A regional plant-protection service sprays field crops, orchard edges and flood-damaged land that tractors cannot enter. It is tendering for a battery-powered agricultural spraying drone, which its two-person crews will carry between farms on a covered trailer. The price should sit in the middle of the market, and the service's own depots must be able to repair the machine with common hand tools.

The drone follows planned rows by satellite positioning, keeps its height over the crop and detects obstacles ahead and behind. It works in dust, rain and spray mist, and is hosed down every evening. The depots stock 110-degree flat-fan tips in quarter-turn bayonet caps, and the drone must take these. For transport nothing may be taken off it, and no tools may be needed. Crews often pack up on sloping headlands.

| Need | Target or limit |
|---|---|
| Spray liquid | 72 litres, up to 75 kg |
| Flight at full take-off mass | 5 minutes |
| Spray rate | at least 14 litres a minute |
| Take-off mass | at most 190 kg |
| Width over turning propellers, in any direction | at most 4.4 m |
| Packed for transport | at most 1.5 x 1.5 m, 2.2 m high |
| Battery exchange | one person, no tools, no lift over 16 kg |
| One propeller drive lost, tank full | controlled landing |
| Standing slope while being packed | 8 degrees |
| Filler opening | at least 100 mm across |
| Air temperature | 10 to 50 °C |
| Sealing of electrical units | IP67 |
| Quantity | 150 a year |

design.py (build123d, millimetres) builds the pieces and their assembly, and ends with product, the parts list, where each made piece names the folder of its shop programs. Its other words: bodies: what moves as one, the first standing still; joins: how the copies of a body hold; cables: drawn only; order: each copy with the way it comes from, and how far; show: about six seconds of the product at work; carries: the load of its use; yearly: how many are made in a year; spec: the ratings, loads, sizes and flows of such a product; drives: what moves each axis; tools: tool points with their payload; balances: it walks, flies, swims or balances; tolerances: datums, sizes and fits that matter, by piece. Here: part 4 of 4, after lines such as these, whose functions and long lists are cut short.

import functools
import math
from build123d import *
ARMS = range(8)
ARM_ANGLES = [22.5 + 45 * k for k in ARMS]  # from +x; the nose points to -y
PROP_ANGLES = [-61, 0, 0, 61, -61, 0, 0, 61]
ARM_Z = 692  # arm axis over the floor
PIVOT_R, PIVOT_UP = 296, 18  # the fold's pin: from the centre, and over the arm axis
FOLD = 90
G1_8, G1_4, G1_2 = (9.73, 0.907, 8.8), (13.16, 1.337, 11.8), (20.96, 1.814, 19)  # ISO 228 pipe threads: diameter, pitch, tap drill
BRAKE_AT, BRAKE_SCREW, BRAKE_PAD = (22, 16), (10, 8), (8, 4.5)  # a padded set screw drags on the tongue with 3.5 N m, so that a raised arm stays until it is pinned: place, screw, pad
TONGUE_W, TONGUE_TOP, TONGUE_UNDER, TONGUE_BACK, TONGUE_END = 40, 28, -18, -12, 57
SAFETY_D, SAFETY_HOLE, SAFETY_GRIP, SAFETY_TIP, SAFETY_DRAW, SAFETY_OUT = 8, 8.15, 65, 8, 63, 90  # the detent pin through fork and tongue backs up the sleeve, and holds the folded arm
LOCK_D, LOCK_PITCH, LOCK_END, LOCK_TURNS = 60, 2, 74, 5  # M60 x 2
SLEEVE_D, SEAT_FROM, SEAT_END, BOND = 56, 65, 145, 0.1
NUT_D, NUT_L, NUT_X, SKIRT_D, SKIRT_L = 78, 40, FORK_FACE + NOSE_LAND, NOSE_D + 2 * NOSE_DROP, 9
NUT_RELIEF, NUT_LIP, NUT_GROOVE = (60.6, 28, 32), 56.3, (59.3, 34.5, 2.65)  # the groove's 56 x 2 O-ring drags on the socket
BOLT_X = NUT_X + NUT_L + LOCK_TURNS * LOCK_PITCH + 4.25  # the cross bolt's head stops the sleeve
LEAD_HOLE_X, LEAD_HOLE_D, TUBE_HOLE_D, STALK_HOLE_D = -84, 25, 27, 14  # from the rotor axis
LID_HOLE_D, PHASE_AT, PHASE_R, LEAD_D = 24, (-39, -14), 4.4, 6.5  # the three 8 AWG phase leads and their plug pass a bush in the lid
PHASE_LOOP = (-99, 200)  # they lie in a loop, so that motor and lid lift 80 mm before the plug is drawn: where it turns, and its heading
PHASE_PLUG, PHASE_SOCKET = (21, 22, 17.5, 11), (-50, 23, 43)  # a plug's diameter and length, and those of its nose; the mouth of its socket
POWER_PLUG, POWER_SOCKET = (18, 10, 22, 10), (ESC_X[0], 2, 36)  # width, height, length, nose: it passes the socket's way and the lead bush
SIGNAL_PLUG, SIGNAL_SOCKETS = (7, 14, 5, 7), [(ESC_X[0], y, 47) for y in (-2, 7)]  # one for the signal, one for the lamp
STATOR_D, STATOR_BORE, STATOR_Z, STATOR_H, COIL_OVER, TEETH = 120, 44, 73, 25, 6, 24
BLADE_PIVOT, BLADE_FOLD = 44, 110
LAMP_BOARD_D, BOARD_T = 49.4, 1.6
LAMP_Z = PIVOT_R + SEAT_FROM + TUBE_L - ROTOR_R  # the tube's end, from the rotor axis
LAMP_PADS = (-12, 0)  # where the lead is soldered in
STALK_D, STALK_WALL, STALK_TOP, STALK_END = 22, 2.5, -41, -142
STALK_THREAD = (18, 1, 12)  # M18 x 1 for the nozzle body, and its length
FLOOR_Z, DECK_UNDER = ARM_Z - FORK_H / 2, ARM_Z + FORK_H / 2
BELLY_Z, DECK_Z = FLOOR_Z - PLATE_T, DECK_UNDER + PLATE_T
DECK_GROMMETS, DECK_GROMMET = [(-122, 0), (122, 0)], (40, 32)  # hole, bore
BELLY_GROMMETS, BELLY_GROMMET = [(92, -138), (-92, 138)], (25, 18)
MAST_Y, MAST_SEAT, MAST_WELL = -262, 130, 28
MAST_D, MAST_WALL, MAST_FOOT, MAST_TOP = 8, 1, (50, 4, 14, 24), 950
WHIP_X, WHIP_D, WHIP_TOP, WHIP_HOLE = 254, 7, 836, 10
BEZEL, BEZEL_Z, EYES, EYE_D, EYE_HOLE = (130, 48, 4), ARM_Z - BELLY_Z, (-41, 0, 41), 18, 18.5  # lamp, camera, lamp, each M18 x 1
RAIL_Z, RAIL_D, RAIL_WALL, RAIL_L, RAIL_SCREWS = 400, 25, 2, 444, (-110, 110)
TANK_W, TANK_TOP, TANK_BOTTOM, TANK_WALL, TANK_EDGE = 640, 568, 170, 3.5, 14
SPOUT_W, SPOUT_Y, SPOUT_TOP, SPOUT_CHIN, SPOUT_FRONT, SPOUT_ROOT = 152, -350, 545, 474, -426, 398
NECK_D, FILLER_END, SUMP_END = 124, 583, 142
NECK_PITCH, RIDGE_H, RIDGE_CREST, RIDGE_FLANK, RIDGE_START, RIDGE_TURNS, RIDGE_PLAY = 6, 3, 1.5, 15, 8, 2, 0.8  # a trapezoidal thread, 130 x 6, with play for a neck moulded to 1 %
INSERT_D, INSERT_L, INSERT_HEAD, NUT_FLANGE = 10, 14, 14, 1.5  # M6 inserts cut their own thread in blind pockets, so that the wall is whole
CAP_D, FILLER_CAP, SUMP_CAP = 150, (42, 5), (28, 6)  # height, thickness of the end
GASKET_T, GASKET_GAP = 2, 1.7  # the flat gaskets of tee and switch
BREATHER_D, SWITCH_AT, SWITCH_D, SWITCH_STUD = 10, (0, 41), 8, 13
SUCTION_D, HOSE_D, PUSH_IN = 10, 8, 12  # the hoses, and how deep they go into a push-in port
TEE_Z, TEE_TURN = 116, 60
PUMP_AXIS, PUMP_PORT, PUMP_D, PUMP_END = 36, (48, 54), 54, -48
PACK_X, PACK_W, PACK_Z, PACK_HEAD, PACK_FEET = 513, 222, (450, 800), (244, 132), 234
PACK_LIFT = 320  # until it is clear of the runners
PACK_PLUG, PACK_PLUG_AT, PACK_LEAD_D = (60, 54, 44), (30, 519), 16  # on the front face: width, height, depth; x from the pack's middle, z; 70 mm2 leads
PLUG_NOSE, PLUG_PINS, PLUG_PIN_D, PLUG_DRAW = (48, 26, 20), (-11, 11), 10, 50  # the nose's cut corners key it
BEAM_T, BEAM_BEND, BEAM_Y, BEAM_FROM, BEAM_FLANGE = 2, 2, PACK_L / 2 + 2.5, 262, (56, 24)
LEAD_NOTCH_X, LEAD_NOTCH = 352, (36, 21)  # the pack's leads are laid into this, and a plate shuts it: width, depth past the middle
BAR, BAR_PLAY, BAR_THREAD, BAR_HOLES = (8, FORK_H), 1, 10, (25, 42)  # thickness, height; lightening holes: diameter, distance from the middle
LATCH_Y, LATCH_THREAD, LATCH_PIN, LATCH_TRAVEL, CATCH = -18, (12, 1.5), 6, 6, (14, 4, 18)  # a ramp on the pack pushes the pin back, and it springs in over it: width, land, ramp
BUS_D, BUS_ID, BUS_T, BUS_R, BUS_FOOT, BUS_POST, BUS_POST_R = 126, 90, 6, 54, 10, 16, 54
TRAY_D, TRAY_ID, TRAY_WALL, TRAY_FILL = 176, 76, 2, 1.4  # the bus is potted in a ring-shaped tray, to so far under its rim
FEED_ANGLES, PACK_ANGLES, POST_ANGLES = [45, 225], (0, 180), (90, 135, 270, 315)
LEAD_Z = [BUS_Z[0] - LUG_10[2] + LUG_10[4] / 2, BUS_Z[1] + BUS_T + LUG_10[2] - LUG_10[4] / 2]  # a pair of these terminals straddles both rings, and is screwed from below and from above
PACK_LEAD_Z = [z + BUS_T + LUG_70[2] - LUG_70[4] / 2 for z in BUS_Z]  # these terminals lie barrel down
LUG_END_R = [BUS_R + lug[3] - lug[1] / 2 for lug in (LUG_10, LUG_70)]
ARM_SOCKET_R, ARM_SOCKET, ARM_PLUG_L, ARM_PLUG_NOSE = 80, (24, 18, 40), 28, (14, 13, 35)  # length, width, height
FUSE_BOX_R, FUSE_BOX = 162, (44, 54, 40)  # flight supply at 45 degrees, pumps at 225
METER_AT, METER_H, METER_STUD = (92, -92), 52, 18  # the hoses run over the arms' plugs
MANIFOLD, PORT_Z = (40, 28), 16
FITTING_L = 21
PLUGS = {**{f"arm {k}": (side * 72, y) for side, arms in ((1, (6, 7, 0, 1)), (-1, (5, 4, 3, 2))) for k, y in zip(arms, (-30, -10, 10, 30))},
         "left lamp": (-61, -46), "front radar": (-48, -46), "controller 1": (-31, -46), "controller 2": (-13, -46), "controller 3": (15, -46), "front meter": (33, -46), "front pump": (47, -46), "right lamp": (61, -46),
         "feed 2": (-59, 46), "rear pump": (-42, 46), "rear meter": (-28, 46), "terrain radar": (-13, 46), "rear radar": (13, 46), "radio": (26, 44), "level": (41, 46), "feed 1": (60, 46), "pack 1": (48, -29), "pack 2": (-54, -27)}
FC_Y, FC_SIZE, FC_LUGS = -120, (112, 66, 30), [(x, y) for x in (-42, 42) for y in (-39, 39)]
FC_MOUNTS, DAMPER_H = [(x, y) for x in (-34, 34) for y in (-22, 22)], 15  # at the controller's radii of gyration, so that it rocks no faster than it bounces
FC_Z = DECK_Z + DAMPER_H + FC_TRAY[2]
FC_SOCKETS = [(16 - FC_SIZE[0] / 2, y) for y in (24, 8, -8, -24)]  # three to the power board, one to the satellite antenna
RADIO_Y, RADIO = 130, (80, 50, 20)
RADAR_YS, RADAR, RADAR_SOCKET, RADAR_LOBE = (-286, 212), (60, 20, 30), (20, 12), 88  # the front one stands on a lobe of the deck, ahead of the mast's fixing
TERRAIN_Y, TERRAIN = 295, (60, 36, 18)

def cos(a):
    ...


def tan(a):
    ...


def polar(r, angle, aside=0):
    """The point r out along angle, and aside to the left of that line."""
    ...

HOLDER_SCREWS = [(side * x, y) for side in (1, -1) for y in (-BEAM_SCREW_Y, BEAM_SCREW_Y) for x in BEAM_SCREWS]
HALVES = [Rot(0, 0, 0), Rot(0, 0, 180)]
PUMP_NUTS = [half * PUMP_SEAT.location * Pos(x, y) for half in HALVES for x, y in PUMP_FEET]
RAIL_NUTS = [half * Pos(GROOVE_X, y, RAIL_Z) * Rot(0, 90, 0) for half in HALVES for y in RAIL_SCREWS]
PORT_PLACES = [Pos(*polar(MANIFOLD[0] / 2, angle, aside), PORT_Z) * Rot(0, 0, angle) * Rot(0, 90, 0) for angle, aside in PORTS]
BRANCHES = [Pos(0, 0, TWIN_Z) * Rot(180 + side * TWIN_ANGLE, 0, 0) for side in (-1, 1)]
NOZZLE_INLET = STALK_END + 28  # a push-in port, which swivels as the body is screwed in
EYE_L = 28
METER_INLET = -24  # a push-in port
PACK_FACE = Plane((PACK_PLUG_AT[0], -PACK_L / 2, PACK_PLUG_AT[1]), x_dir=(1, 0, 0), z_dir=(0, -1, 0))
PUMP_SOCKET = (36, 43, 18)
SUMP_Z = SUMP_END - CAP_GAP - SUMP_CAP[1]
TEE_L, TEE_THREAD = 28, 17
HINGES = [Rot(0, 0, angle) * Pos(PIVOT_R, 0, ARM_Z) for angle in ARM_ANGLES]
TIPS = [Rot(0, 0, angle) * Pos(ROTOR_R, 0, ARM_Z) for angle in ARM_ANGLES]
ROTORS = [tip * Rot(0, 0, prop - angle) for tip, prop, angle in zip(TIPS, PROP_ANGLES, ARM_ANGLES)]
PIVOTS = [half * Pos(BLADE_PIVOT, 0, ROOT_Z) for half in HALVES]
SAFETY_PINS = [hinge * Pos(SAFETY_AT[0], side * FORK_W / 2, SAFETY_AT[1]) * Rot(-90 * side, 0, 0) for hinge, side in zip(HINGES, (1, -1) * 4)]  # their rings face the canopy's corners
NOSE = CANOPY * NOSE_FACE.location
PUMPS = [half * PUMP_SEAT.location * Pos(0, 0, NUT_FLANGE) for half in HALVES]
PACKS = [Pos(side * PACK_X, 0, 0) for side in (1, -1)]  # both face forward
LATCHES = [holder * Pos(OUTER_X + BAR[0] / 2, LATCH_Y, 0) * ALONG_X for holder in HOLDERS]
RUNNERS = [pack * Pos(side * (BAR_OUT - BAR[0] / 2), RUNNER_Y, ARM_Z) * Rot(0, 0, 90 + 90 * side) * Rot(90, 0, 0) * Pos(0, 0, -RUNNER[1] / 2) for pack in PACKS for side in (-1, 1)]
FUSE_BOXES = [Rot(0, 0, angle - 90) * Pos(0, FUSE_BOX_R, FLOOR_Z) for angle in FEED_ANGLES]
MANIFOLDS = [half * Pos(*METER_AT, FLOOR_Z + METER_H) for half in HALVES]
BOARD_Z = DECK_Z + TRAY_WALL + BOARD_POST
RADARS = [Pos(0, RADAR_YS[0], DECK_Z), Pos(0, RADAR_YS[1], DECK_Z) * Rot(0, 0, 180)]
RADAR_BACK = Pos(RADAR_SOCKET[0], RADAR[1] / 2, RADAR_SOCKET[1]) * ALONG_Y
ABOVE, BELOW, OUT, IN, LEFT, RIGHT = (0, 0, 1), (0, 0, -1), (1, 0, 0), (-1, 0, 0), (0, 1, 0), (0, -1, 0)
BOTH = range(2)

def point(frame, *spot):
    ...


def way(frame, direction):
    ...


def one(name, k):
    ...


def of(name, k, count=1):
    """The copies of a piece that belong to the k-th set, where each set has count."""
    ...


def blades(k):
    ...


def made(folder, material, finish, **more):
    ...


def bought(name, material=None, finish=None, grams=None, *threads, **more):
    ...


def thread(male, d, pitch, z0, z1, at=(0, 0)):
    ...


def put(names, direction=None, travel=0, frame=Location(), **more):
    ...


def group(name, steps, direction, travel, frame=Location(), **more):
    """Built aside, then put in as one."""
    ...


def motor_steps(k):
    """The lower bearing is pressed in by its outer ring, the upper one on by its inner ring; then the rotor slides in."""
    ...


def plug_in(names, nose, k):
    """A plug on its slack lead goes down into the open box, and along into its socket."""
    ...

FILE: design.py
def nozzle_steps(k):
    caps = [step for cap, tip, branch in zip(of("Nozzle cap", k, 2), of("Spray tip", k, 2), BRANCHES) for step in (put(cap, ABOVE, 15, TIPS[k] * branch), put(tip, ABOVE, 15, TIPS[k] * branch))]
    return [put(one("Stalk flange", k)), put(one("Stalk", k), BELOW, 20), put(one("Nozzle body", k), BELOW, 40), *caps]


def arm_steps(k):
    at = HINGES[k]
    return [put(one("Arm socket", k)), *group(f"sleeve {k}", [put(one("Lock sleeve", k)), put(one("Drag ring", k), OUT, 10, at)], OUT, 102, at), put(one("Arm tube", k), OUT, 85, at),
            put(one("Cross bolt", k), LEFT, 68, at), put(one("Cross bolt nut", k), RIGHT, 12, at),
            put(one("Motor mount", k), ABOVE, 30), put(one("Mount cap", k), BELOW, 30), put(of("Clamp screw, thread lock", k, 4), BELOW, 46),
            put(of("Lead bush", k, 2)[0], ABOVE, 38), put(one("Speed controller", k), ABOVE, 30), put(of("Controller screw, thread lock", k, 3), ABOVE, 36),
            plug_in(one("Controller power plug", k), POWER_PLUG[3], k), plug_in(of("Controller signal plug", k, 2), SIGNAL_PLUG[3], k), plug_in(one("Phase plug", k), PHASE_PLUG[3], k),  # with motor and lid held above the box
            *group(f"lid {k}", [put(one("Controller lid", k)), put(of("Lead bush", k, 2)[1], BELOW, 12)], ABOVE, 10),
            *group(f"motor {k}", motor_steps(k), ABOVE, 10), put(of("Motor screw, thread lock", k, 4), BELOW, 70), put(of("Lid screw, thread lock", k, 2), ABOVE, 10),
            *group(f"lamp {k}", [put(one("Lamp lens", k)), put(one("Lamp board", k), IN, 16, at)], OUT, 15, at),
            *group(f"stalk {k}", nozzle_steps(k), BELOW, 16), put(of("Stalk screw, thread lock", k, 2), BELOW, 24)]


def holder_steps(j):
    at, nuts = HALVES[j], lambda side, tier: [one("Clinch nut", 8 * tier + i) for i, (x, y) in enumerate(HOLDER_SCREWS) if (x > 0) == (j == 0) and (y * x > 0) == side]

    def bar(name, k):
        return [put(one(name, j)), put(one("Pack runner", k), OUT, 10, RUNNERS[k]), put(of("Runner screw", k, 2), IN, 20, RUNNERS[k])]

    outer = [*bar("Outer bar", 1 + j), put([one("Pack latch body", j), one("Pack latch pin", j)], OUT, 20, at)]
    beams = [step for side, direction in enumerate((RIGHT, LEFT)) for step in (
        *group(f"beam {j} {side}", [put(of("Holder beam", j, 2)[side]), put(nuts(side, 0), ABOVE, 5), put(nuts(side, 1), BELOW, 5)], direction, 10, at),
        *(group(f"outer bar {j}", outer, LEFT, 10, at) if side == 0 else []), put(of("Bar screw, thread lock", 2 * j + side, 4), direction, 14, at))]
    return [*bar("Inner bar", 3 * j), *beams, put(one("Edge guard", j), RIGHT, 10)]


def bus_steps():
    """On the bench, outside the tray. Each terminal comes crimped to its lead; an arm's socket and its two terminals slide on as one."""
    def pack_leads(tier):
        return [put(of("Pack lead terminal", tier, 2), ABOVE, 20), put(of("Pack terminal screw, thread lock", tier, 2), ABOVE, 20)]

    lower, upper = (of("Arm lead terminal", tier, 10) for tier in BOTH)
    steps = [put("Busbar-1"), put(of("Insulating post", 0, 4), ABOVE, 14), put(of("Insulating foot", 0, 4), BELOW, 10), *pack_leads(0), put("Busbar-2", ABOVE, 10), put(of("Post screw, thread lock", 0, 4), ABOVE, 14), *pack_leads(1)]
    steps += [put([lower[k], upper[k], *of("Arm lead socket", k, k in ARMS)], OUT, 20, Rot(0, 0, angle)) for k, angle in enumerate(ARM_ANGLES + FEED_ANGLES)]
    steps += [put(of("Terminal screw, thread lock", tier, 10), side, 24) for tier, side in enumerate((BELOW, ABOVE))]
    return [put("Bus tray-1"), *group("busbars", steps, ABOVE, 65), put("Bus potting-1", in_place="poured")]

def tank_steps():
    sump = [put("Sump cap-1"), put("Cap gasket-2", ABOVE, 26), put("Tee gasket-1", BELOW, 5), put("Sump tee-1", BELOW, 20), put("Strainer-1", ABOVE, 26),
            put("Switch gasket-1", ABOVE, 26), put("Level switch-1", ABOVE, 38), put("Switch nut-1", BELOW, 8)]
    filler = [put("Filler cap-1"), put("Cap gasket-1", BELOW, 40), put("Breather valve-1", ABOVE, 20)]
    inserts = [put(name, ABOVE, 20, place) for name, place in zip(of("Tank insert", 0, 12), PUMP_NUTS + RAIL_NUTS)]
    steps = [put("Tank-1"), *inserts, *group("sump", sump, BELOW, 48, lead=NECK_PITCH, at=[0, 0, SUMP_END]), *group("filler", filler, ABOVE, 40, lead=NECK_PITCH, at=[0, SPOUT_Y, FILLER_END])]
    for j in BOTH:
        rail = [put(one("Tank rail", j)), put(of("Rail end", j, 2)[0], RIGHT, 24, HALVES[j]), put(of("Rail end", j, 2)[1], LEFT, 24, HALVES[j])]
        steps += [put([one("Pump body", j), one("Pump rotor", j)], ABOVE, 20, PUMPS[j]), put(of("Pump screw, thread lock", j, 4), ABOVE, 24, PUMPS[j]),
                  *group(f"rail {j}", rail, OUT, 30, HALVES[j]), put(of("Rail sleeve", j, 2), OUT, 34, HALVES[j]), put(of("Tank washer", j, 2), OUT, 5, HALVES[j]), put(of("Tank screw, thread lock", j, 2), OUT, 48, HALVES[j])]
    return steps + [put("Landing frame-1", RIGHT, 220), put(of("Leg sleeve", 0, 2), RIGHT, 30), put(of("Rail bolt, thread lock", 0, 2), RIGHT, 54), put(of("Skid splice", 0, 2), LEFT, 54), put(of("Splice screw, thread lock", 0, 2), ABOVE, 16),
                    put("Landing frame-2", LEFT, 220), put(of("Leg sleeve", 1, 2), LEFT, 30), put(of("Rail bolt, thread lock", 1, 2), LEFT, 54), put(of("Splice screw, thread lock", 1, 2), ABOVE, 16)]


def order():
    steps = [put("Bottom plate-1")]
    for k in ARMS:
        bushes = of("Hinge bush", k, 2)
        steps += group(f"fork {k}", [put(one("Hinge fork", k)), put(bushes[0], LEFT, 15, HINGES[k]), put(bushes[1], RIGHT, 15, HINGES[k])], ABOVE, 10)
    dowels = [[name for k in ARMS for name in of("Fork dowel", 2 * k + tier, 2)] for tier in BOTH]  # each plate is screwed to the forks, drilled and reamed with them through its pilot holes, and pinned
    steps += [put([name for k in ARMS for name in of("Fork screw, thread lock", 2 * k, 4)], BELOW, 16), put(dowels[0], BELOW, 12), put(of("Hub spacer", 0, 4), ABOVE, 10), put(of("Spacer screw, thread lock", 0, 4), BELOW, 16),
              *group("bus", bus_steps(), ABOVE, 95), put(of("Post nut", 0, 4), BELOW, 10)]
    for j in BOTH:
        fittings = [put(name, ABOVE, 10, MANIFOLDS[j] * place) for name, place in zip(of("Push-in fitting", j, 4), PORT_PLACES)]
        steps += [*group(f"holder {j}", holder_steps(j), ABOVE, 10), put(one("Flow meter", j), ABOVE, 26), put(one("Panel nut", 3 + j), BELOW, 24), *group(f"manifold {j}", [put(one("Manifold", j)), *fittings], ABOVE, 12)]
    steps += [put(of("Holder screw, thread lock", 0, 8) + of("Wing screw, thread lock", 0, 8), BELOW, 16), put(of("Belly grommet", 0, 2), ABOVE, 10), put(["Flight fuse box-1", "Pump fuse box-1"], ABOVE, 10), put(of("Avionics screw, thread lock", 4, 4), ABOVE, 46),
              put("Terrain radar-1", BELOW, 12), put(of("Avionics screw, thread lock", 7, 2), BELOW, 24),
              *group("undercarriage", tank_steps(), BELOW, 40), put(of("Leg clamp", 0, 8), BELOW, 34), put(of("Leg screw, thread lock", 0, 16), ABOVE, 16)]
    deck = [put("Top plate-1"), put(of("Radio antenna", 0, 2), ABOVE, 14), put(of("Antenna nut", 0, 2), BELOW, 12)]
    steps += [*group("deck", deck, ABOVE, 40), put([name for k in ARMS for name in of("Fork screw, thread lock", 2 * k + 1, 4)] + of("Holder screw, thread lock", 1, 8) + of("Wing screw, thread lock", 1, 8) + of("Spacer screw, thread lock", 1, 4), ABOVE, 16),
              put(dowels[1], ABOVE, 12), put(of("Deck grommet", 0, 2), ABOVE, 10)]
    for k in ARMS:  # an arm's plug goes ahead of it through the fork; the tongue's heel is lifted over the floor
        steps += [put(one("Arm lead plug", k), path=[way(HINGES[k], move) for move in ((40, 0, 0), (0, 0, 22), (230, 0, 0))]),
                  {"group": f"arm {k}", "steps": arm_steps(k)}, put(f"@arm {k}", path=[way(HINGES[k], move) for move in ((11, 0, 0), (0, 0, 12), (65, 0, 0))]),
                  put(one("Hinge pin", k), RIGHT if k % 4 > 1 else LEFT, 66, HINGES[k]), put(one("Pin set screw, thread lock", k), ABOVE, 22), put([one("Fold brake screw", k), one("Fold brake pad", k)], LEFT, 16, HINGES[k])]
    board = [put("Board tray-1"), put("Power board-1", ABOVE, 16), put("Board potting-1", in_place="poured")]
    steps += [*group("board", board, ABOVE, 10), put(of("Damper", 0, 4) + of("Obstacle radar", 0, 2) + ["Radio-1"], ABOVE, 14), put("Controller tray-1", ABOVE, 10), put(of("Tray screw, thread lock", 0, 4), ABOVE, 10),
              put("Flight controller-1", ABOVE, 10), put(of("Avionics screw, thread lock", 0, 14), ABOVE, 36)]
    canopy = [put("Canopy-1"), put("Nose bezel-1", ABOVE, 10, NOSE), put(["Head lamp-1", "Head lamp-2", "Camera-1"], ABOVE, 32, NOSE), put(of("Panel nut", 0, 3), BELOW, 26, NOSE),
              put("Mast bush-1", ABOVE, 55), put("Mast bush-2", BELOW, 22), put("Mast foot-1", ABOVE, 55), put("Mast washer-1", BELOW, 22), put("Mast nut-1", BELOW, 20), put("Mast-1", ABOVE, 24), put("Satellite antenna-1", ABOVE, 18)]
    washers = of("Friction washer", 0, 32)
    steps += [*group("canopy", canopy, ABOVE, 195), *[put(of(name, 0, 8), ABOVE, 100) for name in ("Canopy washer", "Canopy wave washer", "Canopy screw")],
              put(of("Propeller hub", 0, 8), ABOVE, 10), put(of("Hub screw, thread lock", 0, 32), ABOVE, 34), put(of("Pivot sleeve", 0, 16) + of("Blade brake ring", 0, 16), ABOVE, 14),
              put(washers[::2], ABOVE, 14), put([name for k in ARMS for name in blades(k)], ABOVE, 20), put(washers[1::2], ABOVE, 5),
              put(of("Propeller strap", 0, 8), ABOVE, 10), put(of("Pivot washer", 0, 16), ABOVE, 5), put(of("Pivot bolt, thread lock", 0, 16), ABOVE, 28)]
    steps += [put(one("Safety pin", k), path=[way(SAFETY_PINS[k], (0, 0, SAFETY_OUT)), [0, 0, 250]]) for k in ARMS]
    return steps + [put(one("Battery pack", j), ABOVE, PACK_LIFT, aside={one("Pack latch pin", j): way(LATCHES[j], (0, 0, LATCH_TRAVEL))}) for j in BOTH] + [put(of("Pack socket", 0, 2), RIGHT, PLUG_DRAW)]


def bodies():
    out = {"frame": ["Bottom plate-1"]}
    for k in ARMS:
        fixed = {"Hinge pin": 1, "Pin set screw, thread lock": 1, "Arm socket": 1, "Arm tube": 1, "Cross bolt": 1, "Cross bolt nut": 1, "Motor mount": 1, "Mount cap": 1, "Clamp screw, thread lock": 4, "Lead bush": 2,
                 "Speed controller": 1, "Controller screw, thread lock": 3, "Controller power plug": 1, "Controller signal plug": 2, "Phase plug": 1, "Controller lid": 1, "Lid screw, thread lock": 2,
                 "Stator carrier": 1, "Motor screw, thread lock": 4, "Motor stator": 1, "Bearing outer ring": 2, "Bearing shim": 1, "Bearing wave spring": 1, "Lamp board": 1, "Lamp lens": 1, "Stalk flange": 1, "Stalk screw, thread lock": 2, "Stalk": 1, "Nozzle body": 1, "Nozzle cap": 2, "Spray tip": 2}
        turning = {"Motor shaft": 1, "Bearing inner ring": 2, "Bearing spacer": 1, "Shaft washer": 1, "Shaft screw, thread lock": 1, "Motor bell": 1, "Motor magnet ring": 1, "Propeller hub": 1, "Hub screw, thread lock": 4,
                   "Pivot sleeve": 2, "Blade brake ring": 2, "Friction washer": 4, "Propeller strap": 1, "Pivot washer": 2, "Pivot bolt, thread lock": 2}
        out[f"arm {k + 1}"] = [name for piece, count in fixed.items() for name in of(piece, k, count)]
        out[f"safety pin {k + 1}"] = [one("Safety pin", k)]
        out[f"sleeve {k + 1}"] = [one("Lock sleeve", k), one("Drag ring", k)]
        out[f"rotor {k + 1}"] = [name for piece, count in turning.items() for name in of(piece, k, count)]
        out.update({f"blade {k + 1}{tag}": [name] for tag, name in zip("ab", blades(k))})
    for j in BOTH:
        out.update({f"pump {j + 1}": [one("Pump rotor", j)], f"latch {j + 1}": [one("Pack latch pin", j)], f"pack {j + 1}": [one("Battery pack", j)], f"plug {j + 1}": [one("Pack socket", j)]})
    return {**out, "filler cap": ["Filler cap-1", "Cap gasket-1", "Breather valve-1"]}


def joins():
    out = [["Mast-1", "Mast foot-1", "glue"], ["Satellite antenna-1", "Mast-1", "glue"]]
    out += [[name, "Bus potting-1", "glue"] for name in ("Bus tray-1", *of("Busbar", 0, 2), *of("Arm lead socket", 0, 8))] + [[name, "Board potting-1", "glue"] for name in ("Board tray-1", "Power board-1")]
    out += [[one("Clinch nut", 8 * tier + i), one("Holder beam", 2 * (x < 0) + (x * y > 0)), "press"] for tier in BOTH for i, (x, y) in enumerate(HOLDER_SCREWS)]
    out += [[name, one("Tank rail", j), "glue"] for j in BOTH for name in of("Rail end", j, 2)]
    for k in ARMS:
        out += [[name, one("Hinge fork", k), "press"] for name in of("Fork dowel", k, 4)]
        out += [[name, one(host, k), "press"] for piece, host in (("Hinge bush", "Hinge fork"), ("Controller signal plug", "Speed controller")) for name in of(piece, k, 2)]
        out += [[of("Bearing outer ring", k, 2)[0], one("Stator carrier", k), "press"], [of("Bearing inner ring", k, 2)[1], one("Motor shaft", k), "press"]]
        out += [[name, one(host, k), "snap"] for name, host in zip(of("Lead bush", k, 2), ("Motor mount", "Controller lid"))]
        out += [[one(a, k), one(b, k), how] for a, b, how in (
            ("Arm tube", "Arm socket", "glue"), ("Motor mount", "Arm tube", "clamp"), ("Mount cap", "Arm tube", "clamp"), ("Motor stator", "Stator carrier", "glue"),
            ("Motor magnet ring", "Motor bell", "glue"), ("Motor shaft", "Motor bell", "press"), ("Lamp lens", "Arm tube", "glue"), ("Lamp board", "Lamp lens", "glue"), ("Stalk", "Stalk flange", "glue"),
            ("Phase plug", "Speed controller", "press"), ("Controller power plug", "Speed controller", "press"), ("Arm lead plug", "Arm lead socket", "press"))]
    return out


def joints():
    out, stops = [], []
    for k in ARMS:
        n, at, unlocked = k + 1, HINGES[k], 360 * LOCK_TURNS
        out += [{"name": f"fold {n}", "type": "hinge", "on": "frame", "moves": f"arm {n}", "at": point(at, 0, 0, PIVOT_UP), "axis": way(at, RIGHT), "range": [0, FOLD], "after": {f"lock {n}": unlocked, f"safety pin {n}": SAFETY_DRAW}},
                {"name": f"safety pin {n}", "type": "slide", "on": "frame", "moves": f"safety pin {n}", "at": point(SAFETY_PINS[k], 0, 0, 0), "axis": way(SAFETY_PINS[k], ABOVE), "range": [0, SAFETY_OUT], "comes_out": True},
                {"name": f"lock {n}", "type": "screw", "on": f"arm {n}", "moves": f"sleeve {n}", "at": point(at, NUT_X, 0, 0), "axis": way(at, OUT), "pitch": LOCK_PITCH, "range": [0, unlocked], "holds_by": [one("Drag ring", k), one("Arm socket", k)]},
                {"name": f"rotor {n}", "type": "hinge", "on": f"arm {n}", "moves": f"rotor {n}", "at": point(TIPS[k], 0, 0, STATOR_Z), "axis": ABOVE}]
        stops += [{"joint": f"fold {n}", "at": angle, "between": [one("Arm socket", k), one("Hinge fork", k)]} for angle in (0, FOLD)]
        stops += [{"joint": f"safety pin {n}", "at": 0, "between": [one("Safety pin", k), one("Hinge fork", k)]}]
        stops += [{"joint": f"lock {n}", "at": angle, "between": [one("Lock sleeve", k), one(other, k)]} for angle, other in ((0, "Hinge fork"), (unlocked, "Cross bolt"))]
        for i, (tag, name) in enumerate(zip("ab", blades(k))):
            out += [{"name": f"blade {n}{tag}", "type": "hinge", "on": f"rotor {n}", "moves": f"blade {n}{tag}", "at": point(ROTORS[k] * PIVOTS[i], 0, 0, 0), "axis": ABOVE, "range": [-BLADE_FOLD, BLADE_FOLD], "holds_by": [of("Friction washer", k, 4)[2 * i], name]}]
            stops += [{"joint": f"blade {n}{tag}", "at": angle, "between": [name, one("Propeller hub", k)]} for angle in (-BLADE_FOLD, BLADE_FOLD)]
    for j in BOTH:
        n, latch = j + 1, LATCHES[j]  # its own spring holds the pin out
        out += [{"name": f"pump {n}", "type": "hinge", "on": "frame", "moves": f"pump {n}", "at": point(PUMPS[j], 0, 0, PUMP_AXIS), "axis": way(PUMPS[j], LEFT)},
                {"name": f"latch {n}", "type": "slide", "on": "frame", "moves": f"latch {n}", "at": point(latch, 0, 0, 0), "axis": way(latch, ABOVE), "range": [0, LATCH_TRAVEL], "holds_by": [one("Pack latch body", j), one("Pack latch pin", j)]},
                {"name": f"pack {n}", "type": "slide", "on": "frame", "moves": f"pack {n}", "at": point(HALVES[j], PACK_X, 0, ARM_Z), "axis": ABOVE, "range": [0, PACK_LIFT], "comes_out": True, "holds_by": "hand", "after": {f"plug {n}": PLUG_DRAW, f"latch {n}": LATCH_TRAVEL}},
                {"name": f"plug {n}", "type": "slide", "on": f"pack {n}", "moves": f"plug {n}", "at": point(PACKS[j] * PACK_FACE.location, 0, 0, 0), "axis": RIGHT, "range": [0, PLUG_DRAW], "comes_out": True}]
        stops += [{"joint": f"pack {n}", "at": 0, "between": [one("Battery pack", j), "Top plate-1"]}, {"joint": f"plug {n}", "at": 0, "between": [one("Pack socket", j), one("Battery pack", j)]}]
    # The sump cap unscrews like the filler cap once its hoses are out, and the nozzle caps come off by a quarter turn
    out += [{"name": "filler cap", "type": "screw", "on": "frame", "moves": "filler cap", "at": [0, SPOUT_Y, FILLER_END], "axis": ABOVE, "pitch": NECK_PITCH, "range": [0, 2160], "comes_out": True}]
    return {"joints": out, "stops": stops}


def cable(d, finish, *runs, bend=3.3):
    """A cable through corners, each rounded to more than three diameters; a run is (body, frame, corner, corner, ...)."""
    corners = [(body, (frame * Pos(*spot)).position) for body, frame, *spots in runs for spot in spots]
    ways = [(b - a).normalized() for (_, a), (_, b) in zip(corners, corners[1:])]
    through = [(*corners[0], ways[0])]
    for (body, corner), before, after in zip(corners[1:], ways, ways[1:]):
        reach = bend * d * tan(before.get_angle(after) / 2)
        through += [(body, corner - before * reach, before), (body, corner + after * reach, after)] if reach > 1 else [(body, corner, after)]
    through.append((*corners[-1], ways[-1]))
    return {"d": d, "finish": finish, "through": [[body, [round(v, 1) for v in at], [round(v, 3) for v in along]] for body, at, along in through]}


HERE, PLUG_Z, UNDER_DECK = Location(), BOARD_Z + BOARD_T + 1, DECK_UNDER - 12
RED, BLACK, HOSE = "red rubber", "black rubber", "#5d7473 plastic"


def from_plug(plug, side, lane, aside=0, past=()):
    """From a plug of the power board over to a deck grommet, and down through it; past: corners on the way."""
    (x, y), (across, along) = PLUGS[plug], polar(10, 45 * lane)
    high, hole = PLUG_Z + 30 + 3 * lane, (DECK_GROMMETS[side][0] + across, along)
    return ("frame", HERE, (x + aside, y, PLUG_Z), (x + aside, y, high), *[(*spot, high) for spot in past], (*hole, high), (*hole, UNDER_DECK))


def to_plug(plug, high):
    return [(*PLUGS[plug], high), (*PLUGS[plug], PLUG_Z)]


def phase_loop(inside, up):
    """The corners of a phase lead that lies so far inside and above the middle of the three: down from the coils, round the lead bush, and to the plug."""
    (turn, heading), (mouth, side, high) = PHASE_LOOP, PHASE_SOCKET
    x, y = (a + b for a, b in zip(PHASE_AT, polar(up - 1.5, heading, -inside)))
    turn, side, high = turn + inside, side - inside, high + up
    return [(x, y, STATOR_Z - COIL_OVER), (x, y, high), (turn, y + (turn - x) * tan(heading), high), (turn, side, high), (mouth - PHASE_PLUG[1], side, high)]


def arm_cables(k):
    arm, at, tip = f"arm {k + 1}", HINGES[k], TIPS[k]
    plug, side = ARM_SOCKET_R + ARM_SOCKET[0] + ARM_PLUG_L - PIVOT_R, int(cos(ARM_ANGLES[k]) > 0)

    def into_arm(x, y, z, past_bolt):
        """Before this each one lies in bows between the fork's cheeks, which pay out the 35 to 55 mm that the fold takes."""
        return (arm, at, (x, y, z), (SEAT_FROM + 3, y, z), (BOLT_X - 8, y, past_bolt), (BOLT_X + 30, y, past_bolt))

    def to_controller(mouth, length, y, low, aside=0):
        """Up through the lead bush at y, to the back of a plug."""
        return (arm, tip, (LEAD_HOLE_X - 8, y, low), (LEAD_HOLE_X + 8, y, mouth[2]), (mouth[0] - length, mouth[1] + aside, mouth[2]))

    stubs = [cable(LEAD_D, finish, ("frame", Rot(0, 0, ARM_ANGLES[k]), (LUG_END_R[0], 0, z), (ARM_SOCKET_R, 0, z))) for finish, z in zip((BLACK, RED), LEAD_Z)]
    power = [cable(LEAD_D, finish, ("frame", at, (plug, 0, z - ARM_Z), (plug + 22, 0, z - ARM_Z), (-114, 8 * hand, 56), (-62, 9 * hand, -60)), into_arm(-28, 4.5 * hand, -2, -9), to_controller(POWER_SOCKET, POWER_PLUG[2], 4 * hand, 10, 4 * hand))
             for finish, hand, z in zip((BLACK, RED), (-1, 1), LEAD_Z)]
    past_manifold = [("frame", HALVES[k == 2], (62, -58, DECK_UNDER - 3), (62, -116, DECK_UNDER - 3))] * (k in (2, 6))
    signal = cable(4, BLACK, from_plug(f"arm {k}", side, (0, 1, 2, 4, 5, 6, 6, 7)[k]), *past_manifold, ("frame", at, (-140, 16, UNDER_DECK - ARM_Z), (-124, 16, -52), (-88, 16, 56), (-52, 16, -52)), into_arm(-30, 0, -8, -15), (arm, tip, (-600, -17, 0), (-200, -8, 16)), to_controller(SIGNAL_SOCKETS[0], SIGNAL_PLUG[1], 0, 14))
    j, port = {7: (0, 0), 6: (0, 1), 4: (0, 2), 5: (0, 3), 3: (1, 0), 2: (1, 1), 0: (1, 2), 1: (1, 3)}[k]
    outlet = ("frame", MANIFOLDS[j] * PORT_PLACES[port], (0, 0, 8), (0, 0, FITTING_L + (0.5, 0.5, 150, 25)[port]))
    aside, high = 24 if port else -24, FLOOR_Z + METER_H + PORT_Z - ARM_Z
    hose = cable(HOSE_D, HOSE, outlet, ("frame", at, (-113, aside, high), (-113, aside, -35), (-58, 0, -35)), into_arm(-38, 0, 6.5, 11), (arm, tip, (-600, 15, 2), (-100, 0, -5), (-50, 0, 4.5), (0, 0, 4.5), (0, 0, NOZZLE_INLET - PUSH_IN + 2)))
    phases = [cable(LEAD_D, BLACK, (arm, tip, *phase_loop(*polar(PHASE_R, angle))), bend=3.1) for angle in (30, 150, 270)]
    x, y, z = SIGNAL_SOCKETS[1]
    lamp = cable(3, BLACK, (arm, tip, (x - SIGNAL_PLUG[1], y, z), (LEAD_HOLE_X + 8, 0, z), (LEAD_HOLE_X + 8, 0, -LAMP_PADS[0]), (LAMP_Z, 0, -LAMP_PADS[0])))
    return [*stubs, *power, signal, hose, *phases, lamp]


def round_tank(y):
    """From the funnel's shoulder up the tank's side, and in over its top."""
    return [(TANK_W / 2 + 20, y - 30, 325), (TANK_W / 2 + 20, y, 510), (TANK_W / 2 - 15, y, 575), (TANK_W / 2 - 75, y, TANK_TOP + 27), (METER_AT[0], y, TANK_TOP + 27)]


def under_hoses(y):
    """From a deck grommet past the manifold, and down through a belly grommet."""
    return [(150, -50, 711), (140, y, 700), (METER_AT[0], y, 700), *round_tank(y)[::-1]]


def side_cables(j):
    half, end, side = HALVES[j], ("front", "rear")[j], 1 - j
    suction, delivery, socket = (point(PUMPS[0], *spot) for spot in ((-PUMP_PORT[0], PUMP_PORT[1], PUMP_AXIS), (*PUMP_PORT, PUMP_AXIS), PUMP_SOCKET))
    hole, hand = BELLY_GROMMETS[0], 1 - 2 * j
    plug, fuses = hand * PACK_X + PACK_PLUG_AT[0], point(FUSE_BOXES[1], 0, 0, FUSE_BOX[2] + 8)

    def to_pack(up, start, front):
        """From y = start through the beam's notch to y = front, along the web, and down to the plug."""
        return (("frame", HERE, *[(hand * (LEAD_NOTCH_X - BEAM_Y - y), y, ARM_Z + up) for y in (start, front)], (plug + hand * up, front, ARM_Z + up)),
                (f"plug {j + 1}", HERE, (plug + hand * up, front, PACK_PLUG_AT[1] + PACK_PLUG[1] / 2)))

    leads = [cable(PACK_LEAD_D, BLACK, ("frame", HERE, (hand * LUG_END_R[1], 0, z), (hand * 150, 0, z)), *to_pack(up, 0, -88)) for up, z in zip((-8.5, 8.5), PACK_LEAD_Z)]
    data = cable(4, BLACK, from_plug(f"pack {j + 1}", side, (4, 3)[j]), ("frame", HERE, (hand * 160, -20, UNDER_DECK - 9), (hand * 220, -20, ARM_Z + hand * 20)), *to_pack(hand * 20, -20, -99))
    feeds = [cable(LEAD_D, finish, ("frame", Rot(0, 0, FEED_ANGLES[j]), (LUG_END_R[0], 0, z), (TRAY_D / 2 + 8, 0, z), (FUSE_BOX_R - FUSE_BOX[1] / 2 - 8, 0, z - drop), (FUSE_BOX_R - FUSE_BOX[1] / 2, 0, z - drop)))
             for finish, z, drop in zip((BLACK, RED), LEAD_Z, (0, 12))]
    to_pump = ([(*fuses[:2], 726), (0, hole[1], 726)], [(*fuses[:2], 726), (-165, 0, 726), (-150, 60, 711), (-140, -hole[1], 700)])[j]
    return [*leads, data, *feeds,
            cable(SUCTION_D, HOSE, ("frame", half, (*polar(-TEE_L + 4, TEE_TURN), TEE_Z), (*polar(-70, TEE_TURN), TEE_Z), (-112, -128, 180), (-158, *suction[1:]), suction)),
            cable(HOSE_D, HOSE, ("frame", half, delivery, (100, *delivery[1:]), (305, delivery[1], 258), *round_tank(METER_AT[1]), (*METER_AT, FLOOR_Z + METER_INLET + PUSH_IN - 2))),
            cable(5, BLACK, ("frame", HERE, fuses, *to_pump), ("frame", half, (*hole, 700), *round_tank(hole[1])[::-1], (305, socket[1], 258), (100, *socket[1:]), socket)),
            cable(3, BLACK, from_plug(f"{end} pump", side, (2, 7)[j]), ("frame", half, *under_hoses(hole[1] - 4.5), (305, socket[1] - 3, 255), (100, socket[1] - 3, socket[2] - 2), (socket[0], socket[1] - 3, socket[2] - 2))),
            cable(4, BLACK, ("frame", FUSE_BOXES[0], (4 * j - 2, 0, FUSE_BOX[2] + 8), (4 * j - 2, 0, 140 + 5 * j)), ("frame", HERE, *to_plug(f"feed {j + 1}", FLOOR_Z + 140 + 5 * j))),
            cable(3, BLACK, from_plug(f"{end} meter", side, (5, 1)[j]), ("frame", half, (142, -75, 712), (142, METER_AT[1], FLOOR_Z + METER_H / 2), (METER_AT[0] + 24, METER_AT[1], FLOOR_Z + METER_H / 2))),
            cable(3, BLACK, ("frame", HERE, *[((1 - 2 * j) * x, y, z) for x, y, z in ((RADIO[0] / 2, RADIO_Y, DECK_Z + 16), (75, RADIO_Y, DECK_Z + 16), (200, 0, DECK_Z + 8), (WHIP_X - 6, 0, DECK_Z + 8))])),
            cable(4, BLACK, ("frame", RADARS[j] * RADAR_BACK, (0, 0, 8), (0, 0, (52, 24)[j]), (0, DECK_Z + RADAR_SOCKET[1] - 802, (52, 24)[j])), ("frame", HERE, *to_plug(f"{end} radar", 802))),
            cable(3, BLACK, ("frame", NOSE, (EYES[2 * j], 0, BEZEL[2] - EYE_L), (EYES[2 * j], 0, -44)), ("frame", HERE, (-hand * 53, -266, 724), (-hand * 53, -256, 780), (-hand * 44, -190, 794), *to_plug(("left lamp", "right lamp")[j], 794)))]


def hub_cables():
    top, sockets = FC_Z + FC_SIZE[2] + 5, [(x, FC_Y + y) for x, y in FC_SOCKETS]
    return [cable(3, BLACK, from_plug("level", 0, 0, past=[(35, 20)]), ("frame", HALVES[1], *under_hoses(BELLY_GROMMETS[0][1] + 4.5), (305, -156, 258), (200, -156, 258), (112, -128, 180), (40, -85, TEE_Z)),
                  ("frame", HERE, (*SWITCH_AT, TEE_Z), (*SWITCH_AT, SUMP_Z + SUMP_CAP[1] + GASKET_GAP - SWITCH_STUD))),
            cable(4, BLACK, from_plug("terrain radar", 1, 3), ("frame", HERE, (0, 200, UNDER_DECK), (0, TERRAIN_Y, 685), (0, TERRAIN_Y, BELLY_Z + 8))),
            *[cable(5, BLACK, ("frame", HERE, (*sockets[k], top), (*sockets[k], top + 20 + 5 * k), *to_plug(f"controller {k + 1}", top + 20 + 5 * k))) for k in range(3)],
            cable(4, BLACK, ("frame", HERE, (0, RADIO_Y, DECK_Z + RADIO[2] + 8), (0, RADIO_Y, 812), *to_plug("radio", 812))),
            cable(4, BLACK, ("frame", HERE, (0, MAST_Y, MAST_TOP), (0, MAST_Y, 742), (-30, -215, 742), (-30, -195, top + 18), (*sockets[3], top + 18), (*sockets[3], top))),
            cable(3, BLACK, ("frame", NOSE, (0, 0, BEZEL[2] - EYE_L), (0, 0, -50)), ("frame", HERE, (49, -254, 712), (49, -248, 790), (28, -180, 802), (28, 70, 802), (28, 80, DECK_Z + 12), (28, RADIO_Y - RADIO[1] / 2, DECK_Z + 12)))]


def show():
    turns, toe = 1800, 4
    spin = {f"rotor {k + 1}": -turns if k % 2 else turns for k in ARMS}
    stow = {f"rotor {k + 1}": spin[f"rotor {k + 1}"] + ARM_ANGLES[k] + 90 - PROP_ANGLES[k] - 360 * (k > 3) for k in ARMS}
    stow.update({f"blade {k + 1}{tag}": sense * (90 + toe) for k in ARMS for tag, sense in (("a", 1), ("b", -1))})
    return [{"light": True, "seconds": 0.2},
            {"move": {**spin, "pump 1": turns, "pump 2": turns}, "seconds": 3, "steady": True},
            {"move": {**stow, **{f"lock {k + 1}": 360 * LOCK_TURNS for k in ARMS}, **{f"safety pin {k + 1}": SAFETY_DRAW for k in ARMS}}, "seconds": 1.2},
            {"move": {f"fold {k + 1}": FOLD for k in ARMS}, "seconds": 1.8},
            {"move": {f"safety pin {k + 1}": 0 for k in ARMS}, "seconds": 0.3}]


YELLOW, GREEN = "#e6c31c paint", "#55a85a plastic"
ANODISED, CARBON, GREY = "#26272a anodised aluminium", "#38393c anodised aluminium", "#6d6e72 anodised aluminium"
AL6061, AL7075, STAINLESS = "aluminium 6061-T6", "aluminium 7075-T6", "stainless steel"
MOTOR = "frameless brushless outrunner motor 12025, 105 KV, 51.8 V, 11 N m, sensorless, N40SH magnets, windings encapsulated in epoxy"
NOZZLE = "twin nozzle body with anti-drip valve, bayonet caps and 110-025 fan tips"
PUMP = "brushless motor 60 V 150 W with driver and diaphragm pump head, 8 L/min, with bypass valve at 1 MPa, IP67"
LATCH_UNIT = "index plunger M12x1.5, pin 6, travel 6, spring return, without rest position"
BRAKE = "set screw M10 x 8 with a polyurethane pad 8 x 4.5, stainless, with locking patch"
BLADE = "carbon-fibre folding propeller blade 41 x 14, {}, with steel root bush, 4,500 rpm, sold in pairs matched to 10 g mm"
FUSES = "sealed fuse box IP67 with two gPV fuses 10 x 38, {} A, 1000 V DC, breaking 10 kA"
POTTING = "light polyurethane potting resin, 0.75 g/cm3, UL94 V0"

product = {
    "name": "JingHong AG72 agricultural spraying drone, eight rotors",
    "yearly": 150,
    "pieces": {
        "Bottom plate": made("bottom_plate", AL7075, CARBON),
        "Top plate": made("top_plate", AL7075, CARBON),
        "Hub spacer": made("hub_spacer", AL6061, ANODISED),
        "Hinge fork": made("hinge_fork", AL7075, GREY),
        "Hinge pin": made("hinge_pin", "stainless steel 420", STAINLESS),
        "Arm socket": made("arm_socket", AL7075, ANODISED, threads=[{"male": True, "d": LOCK_D, "pitch": LOCK_PITCH, "from": [TONGUE_END, 0, 0], "to": [LOCK_END, 0, 0]}]),
        "Lock sleeve": made("lock_nut", AL6061, ANODISED, threads=[thread(False, LOCK_D, LOCK_PITCH, SKIRT_L + 1, NUT_RELIEF[1])]),
        "Arm tube": made("arm_tube", AL7075, CARBON),
        "Motor mount": made("motor_mount", AL6061, YELLOW),
        "Mount cap": made("mount_cap", AL6061, YELLOW),
        "Controller lid": made("controller_lid", AL6061, YELLOW),
        "Stator carrier": made("stator_carrier", AL6061, YELLOW),
        "Bearing spacer": made("bearing_spacer", AL6061, "aluminium"),
        "Motor shaft": made("motor_shaft", "stainless steel 303", STAINLESS),
        "Motor bell": made("motor_bell", AL6061, YELLOW),
        "Propeller hub": made("blade_hub", AL7075, ANODISED),
        "Propeller strap": made("blade_strap", AL7075, ANODISED),
        "Lamp lens": made("lamp_lens", "PC", "#35b83c plastic"),
        "Lamp board": made("lamp_board", "FR4", "white plastic"),
        "Stalk flange": made("stalk_flange", AL6061, ANODISED),
        "Stalk": made("stalk", AL6061, CARBON),
        "Canopy": made("canopy", "ASA", "#eccb1e plastic"),
        "Nose bezel": made("nose_bezel", "acrylic", "#303236 plastic"),
        "Mast foot": made("mast_foot", AL6061, GREY),
        "Mast": made("mast", AL7075, GREY),
        "Holder beam": made("holder_beam", "aluminium 5052-H32", CARBON),
        "Inner bar": made("inner_bar", AL6061, CARBON),
        "Outer bar": made("outer_bar", AL6061, CARBON),
        "Pack runner": made("pack_runner", "acetal (POM)", "black plastic"),
        "Bus tray": made("bus_tray", "ABS", "black plastic"),
        "Board tray": made("board_tray", "ABS", "black plastic"),
        "Busbar": made("busbar", "copper", "tin"),
        "Manifold": made("manifold", "acetal (POM)", "black plastic"),
        "Power board": made("power_board", "FR4", "green plastic"),
        "Landing frame": made("landing_frame", AL6061, "#333436 paint"),
        "Skid splice": made("skid_splice", AL6061, "aluminium"),
        "Leg clamp": made("leg_clamp", AL6061, ANODISED),
        "Tank rail": made("tank_rail", AL6061, "#333436 paint"),
        "Rail end": made("rail_end", AL6061, ANODISED),
        "Leg sleeve": made("leg_sleeve", "stainless steel 304", STAINLESS),
        "Rail sleeve": made("rail_sleeve", "stainless steel 304", STAINLESS),
        "Tank": made("tank", "HDPE", "#d4d4d4 plastic"),
        "Filler cap": made("filler_cap", "PP", GREEN),
        "Sump cap": made("sump_cap", "PP", GREEN),
        "Cap gasket": made("cap_gasket", "foam", BLACK),
        "Pivot sleeve": made("pivot_sleeve", "stainless steel 420", STAINLESS),
        "Controller tray": made("controller_tray", AL6061, ANODISED),
        **{name: bought("ISO7380 M6x12", finish=STAINLESS) for name in ("Fork screw, thread lock", "Canopy screw", "Spacer screw, thread lock", "Splice screw, thread lock", "Leg screw, thread lock")},
        "Holder screw, thread lock": bought("ISO7380 M6x10", finish=STAINLESS),
        "Pack terminal screw, thread lock": bought("ISO7380 M8x10", finish=STAINLESS),
        **{name: bought("ISO4762 M4x10", finish=STAINLESS) for name in ("Bar screw, thread lock", "Post screw, thread lock")},
        "Wing screw, thread lock": bought("ISO7380 M4x10", finish=STAINLESS),
        "Motor screw, thread lock": bought("ISO4762 M4x35", finish=STAINLESS),
        "Shaft screw, thread lock": bought("ISO7380 M10x16", finish=STAINLESS),
        "Shaft washer": bought("ISO7089 M10", finish=STAINLESS),
        **{name: bought("ISO4762 M3x8", finish=STAINLESS) for name in ("Controller screw, thread lock", "Lid screw, thread lock")},
        "Avionics screw, thread lock": bought("ISO4762 M3x8", finish=STAINLESS),  # the lock is a nylon patch, here and on the bus: a liquid would crack the ABS trays
        **{name: bought("ISO4762 M4x16", finish=STAINLESS) for name in ("Hub screw, thread lock", "Runner screw")},

        **{name: bought("ISO4762 M4x20", finish=STAINLESS) for name in ("Clamp screw, thread lock", "Stalk screw, thread lock")},
        "Cross bolt": bought("ISO4762 M5x65", finish=STAINLESS),
        "Cross bolt nut": bought("ISO7040 M5", finish=STAINLESS),
        "Tray screw, thread lock": bought("ISO10642 M3x6", finish=STAINLESS),
        "Pin set screw, thread lock": bought("ISO4026 M5x6", finish=STAINLESS),
        "Pump screw, thread lock": bought("ISO7380 M6x20", finish=STAINLESS),
        "Tank screw, thread lock": bought("ISO7380 M6x45", finish="black zinc flake"),
        "Terminal screw, thread lock": bought("ISO7380 M6x8", finish=STAINLESS),
        "Rail bolt, thread lock": bought("ISO7380 M8x50", finish="black zinc flake"),
        "Mast nut": bought("ISO10511 M12x1", finish=STAINLESS),
        "Mast washer": bought("penny washer M12, 50 x 1.5, stainless", "stainless steel 304", STAINLESS, 22),
        "Mast bush": bought("top-hat rubber bush 30 x 16 for a 22 mm hole, lip 5.3, 40 Shore A", "rubber", BLACK, 3.4),
        "Post nut": bought("ISO10511 M4", finish=STAINLESS),
        "Antenna nut": bought("ISO7040 M6", finish=STAINLESS),
        "Fork dowel": bought("ISO2338 6x10", finish=STAINLESS),
        "Safety pin": bought("detent pin 8 x 65 with ring, stainless, 30 kN double shear", "stainless steel 304", STAINLESS, 38),  # 5.4 kN in hover, 9.3 at full thrust, if a sleeve is left open
        "Fold brake screw": bought(BRAKE, "stainless steel 304", STAINLESS, 4, thread(True, BRAKE_SCREW[0], 1.5, 0, -BRAKE_SCREW[1])),
        "Fold brake pad": bought(BRAKE, "polyurethane rubber", BLACK, 0.3),
        "Clinch nut": bought("CLINCH M6"),
        "Drag ring": bought("ORING 56x2"),
        "Blade brake ring": bought("ORING 22x2"),
        "Bearing outer ring": bought("BEARING 6003"),
        "Bearing inner ring": bought("BEARING 6003"),
        "Hinge bush": bought("wrapped composite bush 10 x 12 x 10", "mild steel strip with sintered bronze and PTFE lining", "tin-plated steel", 2.6),
        "Bearing wave spring": bought("wave spring washer for a 35 mm bearing, 34.6 x 29 x 0.4, 60 N", "spring steel", "bright steel", 0.9, flexible=True),
        "Bearing shim": bought("shim ring 34.8 x 25 x 0.5, stainless", "stainless spring steel", STAINLESS, 1.8),
        "Pivot bolt, thread lock": bought("ISO7380 M6x25", finish="black zinc flake"),  # class 10.9
        "Canopy wave washer": bought("DIN137 M6", finish=STAINLESS),
        **{name: bought("large washer ISO7093 M6, 18 x 1.6, stainless", "stainless steel 304", STAINLESS, 2.8) for name in ("Canopy washer", "Tank washer")},
        "Pivot washer": bought("large washer ISO7093 M6, 18 x 1.6, hardened 300 HV, zinc flake", "steel C45", "zinc steel", 2.8),  # hardened: it carries the pivot bolt's clamp across the strap's spigot hole
        "Friction washer": bought("nylon shim washer 14.2 x 30 x 0.5", "PA6", "black plastic", 0.3),
        "Panel nut": bought("thin panel nut M18x1, hexagon 24, 4 thick, brass", "brass", "nickel", 8.7, thread(False, EYE_D, 1, 0, 4)),
        "Tank insert": bought("self-tapping threaded insert M6 for plastics, 10 x 1.5 outside, 14 long, with hexagon head, stainless", "stainless steel 316", STAINLESS, 7.5,
                              thread(False, 6, 1, NUT_FLANGE, -INSERT_L), thread(True, INSERT_D, -1.5, 0, -INSERT_L)),
        **{name: bought(f"insulating standoff M4 x {high} + 12, glass-filled PBT", "PBT-GF30", "red plastic", grams, thread(True, 4, 0.7, 0, -12), thread(False, 4, 0.7, high, high - 8))
           for name, high, grams in (("Insulating foot", BUS_FOOT, 3), ("Insulating post", BUS_POST, 4))},
        "Arm lead terminal": bought("bare ring terminal 10 mm2, M6", "copper, tinned", "tin", 3.6),
        "Pack lead terminal": bought("bare ring terminal 70 mm2, M8", "copper, tinned", "tin", 32),
        "Arm lead socket": bought("keyed two-pole power socket for 8 AWG, 80 V, 90 A lasting, 180 A peak, IP67", "PBT-GF30 V0", "black plastic", 28),
        "Arm lead plug": bought("keyed two-pole power plug for 8 AWG with latch, 80 V, 90 A lasting, 180 A peak, IP67", "PBT-GF30 V0", "black plastic", 36),
        "Controller power plug": bought("slim keyed two-pole power plug for 8 AWG with latch, 80 V, 90 A lasting, 180 A peak, IP67", "PBT-GF30 V0", "black plastic", 14),
        "Phase plug": bought("keyed three-pole motor plug for 8 AWG with latch, 80 V, 120 A lasting, 200 A peak, IP67", "PBT-GF30 V0", "black plastic", 24),
        "Controller signal plug": bought("keyed two-pole signal plug with latch, 30 V, 3 A, IP67", "PBT-GF30 V0", "black plastic", 1.5),
        "Flight fuse box": bought(FUSES.format(2), "PBT-GF30 V0", "black plastic", 75),
        "Pump fuse box": bought(FUSES.format(8), "PBT-GF30 V0", "black plastic", 75),
        "Bus potting": bought(POTTING, "polyurethane resin", "black plastic", 520),
        "Board potting": bought(POTTING, "polyurethane resin", "black plastic", 175),
        "Edge guard": bought("rubber edge guard for a 2 mm panel, 145 long", "rubber", BLACK, 3.3, flexible=True),
        "Lead bush": bought("split nylon snap bush for a 25 mm hole, bore 22, 2 mm panel", "PA6", "black plastic", 1.4, flexible=True),
        "Belly grommet": bought("rubber grommet for a 25 mm hole, 25 x 18, 3 mm panel", "rubber", BLACK, 3.4, flexible=True),
        "Deck grommet": bought("rubber grommet for a 40 mm hole, 40 x 32, 3 mm panel", "rubber", BLACK, 6, flexible=True),
        "Push-in fitting": bought("push-in fitting G1/8, 8 mm tube, straight, with sealing ring, 20 bar", "stainless steel 316", "nickel", 16.7, thread(True, *G1_8[:2], 0, -6)),
        "Damper": bought("silicone gel mount 12 x 15 M3, 0.7 N/mm, stud 5 mm and tapped hole", "silicone", BLACK, 4, thread(True, 3, 0.5, 0, -5), thread(False, 3, 0.5, DAMPER_H, DAMPER_H - 4)),  # all modes at 20 Hz or under; the rotors hover at 38 to 52
        "Pack latch body": bought(LATCH_UNIT, "zinc steel", "zinc steel", 16, thread(True, *LATCH_THREAD, -1, -BAR[0])),
        "Pack latch pin": bought(LATCH_UNIT, "steel pin, blackened, with a pa6 knob", "black", 16),
        "Motor stator": bought(MOTOR, "electrical steel and copper", "copper", 850),
        "Motor magnet ring": bought(MOTOR, "steel and NdFeB", "nickel", 315),
        **{f"{hand} blade": bought(BLADE.format(hand), "carbon-fibre composite", "#444548 plastic", 110) for hand in ("CCW", "CW")},
        "Speed controller": bought("potted FOC speed controller, 14S 61 V, 120 A lasting, 200 A peak, isolated PWM input, 12 V lamp output, sealed sockets, IP67", "aluminium, FR4 and potting", "black plastic", 210),
        "Nozzle body": bought(NOZZLE, "acetal (POM)", "#232325 plastic", 85, thread(True, *STALK_THREAD[:2], STALK_END, STALK_END + STALK_THREAD[2])),
        "Nozzle cap": bought(NOZZLE, "acetal (POM)", "#3a44c4 plastic", 9),
        "Spray tip": bought(NOZZLE, "acetal (POM) with a ceramic orifice", "#e8a818 plastic", 2),
        "Battery pack": bought("lithium polymer battery pack 14S, 51.8 V 42 Ah, with protection board, fuse, thermistor, current report by isolated CAN and finger-proof sockets, IP67", "PC-ABS case", "#464748 plastic", 14000),
        "Pack socket": bought("finger-proof, keyed anti-spark battery connector for 70 mm2 leads, with latch and four signal contacts that meet last, 80 V, 400 A lasting, 600 A for a minute, IP67", "PBT-GF30 V0", "#2f4a78 plastic", 260),
        "Flight controller": bought("flight controller 5 V 3 W with two supply inputs, inertial sensors, barometer, 10 PWM outputs and CAN, IP67", "aluminium", "#8a8c8e paint", 230),
        "Radio": bought("radio and video link 2.4 GHz, 12 V 3 W, IP67", "aluminium", "black paint", 95),
        "Radio antenna": bought("whip antenna 2.4 GHz on an M6 stud", "TPU over brass", "#4a4b4e plastic", 14, thread(True, 6, 1, 0, -12)),
        "Satellite antenna": bought("RTK satellite antenna with compass, 5 V 0.5 W, IP67", "ASA", "#4a4b4e plastic", 60),
        "Obstacle radar": bought("obstacle radar 24 GHz, 12 V 1.5 W, CAN, IP67", "PBT-GF30", "black plastic", 60),
        "Terrain radar": bought("terrain radar 24 GHz, 12 V 1.5 W, CAN, IP67", "PBT-GF30", "black plastic", 60),
        "Camera": bought("camera 120 degrees, 12 V 1 W, M18x1 barrel, IP67", "aluminium", "#1c1c1e paint", 25, thread(True, EYE_D, 1, 0, -EYE_L)),
        "Head lamp": bought("LED lamp 12 V 1.5 W, M18x1 barrel, IP67", "aluminium", "#85878a paint", 24, thread(True, EYE_D, 1, 0, -EYE_L)),
        "Flow meter": bought("bulkhead flow meter 1 to 10 L/min, 5 V, push-in inlet 8 mm, G1/4 outlet with O-ring, 20 bar, IP67", "acetal (POM)", "black plastic", 70, thread(True, METER_STUD, 1, 0, -10), thread(True, *G1_4[:2], METER_H, METER_H + 7)),
        "Pump body": bought(PUMP, "PA6-GF30, steel and copper", "#333436 plastic", 520),
        "Pump rotor": bought(PUMP, "steel and NdFeB", "steel", 130),
        "Sump tee": bought("bulkhead tee G1/2 with two push-in ports for 10 mm tube", "PP", "black plastic", 20, thread(True, *G1_2[:2], 0, TEE_THREAD)),
        "Strainer": bought("suction strainer G1/2, 50 mesh", "PP with stainless mesh", "white plastic", 25, thread(False, *G1_2[:2], 0, 10)),
        "Level switch": bought("float level switch M8, reed contact", "PP", "white plastic", 12, thread(True, SWITCH_D, 1.25, 0, -SWITCH_STUD)),
        "Switch nut": bought("ISO4035 M8", finish=STAINLESS),
        "Tee gasket": bought("flat gasket 21 x 32 x 2, FKM", "rubber FKM", BLACK, 1.7),
        "Switch gasket": bought("flat gasket 8 x 16 x 2, FKM", "rubber FKM", BLACK, 0.6),
        "Breather valve": bought("duckbill air-inlet valve for a 10 mm hole, 5 mm panel, 20 L/min at 20 mbar, FKM", "rubber FKM", BLACK, 1.5, flexible=True),
    },
    "bodies": bodies(),
    "joins": joins(),
    **joints(),
    # With 75 kg in the tank it weighs 165 kg, and about 170 with its cables and hoses: each rotor hovers at 3,100 rpm and 9.5 N m, 86 % of its rating; at 3,900 rpm and 15 N m it lifts 1.55 times as much, which takes 4,130 rpm in air of 50 °C.
    "drives": [*[{"joint": f"rotor {k + 1}", "by": [one("Motor stator", k), one("Motor magnet ring", k)], "rated": 11, "peak": 20, "speed": 24780} for k in ARMS],
               *[{"joint": f"pump {j + 1}", "by": [one("Pump body", j), one("Pump rotor", j)], "rated": 0.3, "peak": 0.6, "speed": 21000} for j in BOTH]],
    "tools": [{"on": "Tank-1", "at": [0, 0, RAIL_Z], "payload_kg": 75}],
    "carries": [{"on": ["Tank-1"], "newtons": 736}],
    "balances": True,
    # Rails. Main bus: two 14S packs in parallel, 51.8 V (60.9 V full), 530 A in loaded hover and up to 1,140 A at full thrust, where the flight controller must cap it; each pack gives half by its 400 A plug (600 A for a minute) and two 70 mm2 leads.
    #   Each speed controller takes 66 A (up to 157 A at full thrust) by two 8 AWG leads with a plug at each end, and drives its stator by three plugged 8 AWG phase leads (104 A, 165 A) and its tip lamp (12 V, 60 mA) by a plugged twin lead.
    #   Each pump takes 2.9 A (5.8 A at its peak) through an 8 A fuse of its own, beside the bus; its speed signal comes from the power board.
    #   The power board has two feeds of 0.3 A, each through a 2 A fuse of its own, beside the bus.
    # Feed 1: 5 V, 1 A for the flight controller (which feeds the satellite antenna) alone; 12 V, 1 A for the radio (which feeds the camera) alone.
    # Feed 2: 5 V, 1 A for the flight controller's second input and two flow meters; 12 V, 1 A for two head lamps, three radars and the packs' CAN ports. Each of these has a resettable fuse; the level switch is an input.
    # Signals: a PWM pair of its own to each speed controller; CAN to the three radars and both packs; a serial lead with an M8 plug to the radio; two coaxial leads from the radio to its antennas.
    # Each pack reports its own current, voltage, temperature and switch by contacts that meet last in its plug. The controller arms only while both report and share the load, and lands if one drops out.
    # No brakes, encoders or stop button: the radio disarms the motors, and pulling the packs' plugs isolates the machine.
    "cables": [c for k in ARMS for c in arm_cables(k)] + [c for j in BOTH for c in side_cables(j)] + hub_cables(),
    "order": order(),
    "show": show(),
    "tolerances": {"together": [["Bottom plate", "Hinge fork"], ["Top plate", "Hinge fork"]]},
    "spec": {"grams": 82000,
             "size": [None, None, 960], "volts": 51.8, "watts": 27500, "run_hours": 0.083, "rpm": 3000, "use": "vehicle, outdoor, wet", "celsius": [10, 50],
             "ip": 67,  # by sealed units and plugs, and the potting of bus and power board
             "flows": [{"of": "water", "in": [0, 0, 300], "out": [*polar(TEE_L - 2, TEE_TURN), TEE_Z], "bore": 3},
                       {"of": "water", "bar": 10, "in": [*METER_AT, FLOOR_Z + METER_INLET + 2], "out": point(MANIFOLDS[0] * PORT_PLACES[2], 0, 0, FITTING_L - 2), "bore": 5}]},
}
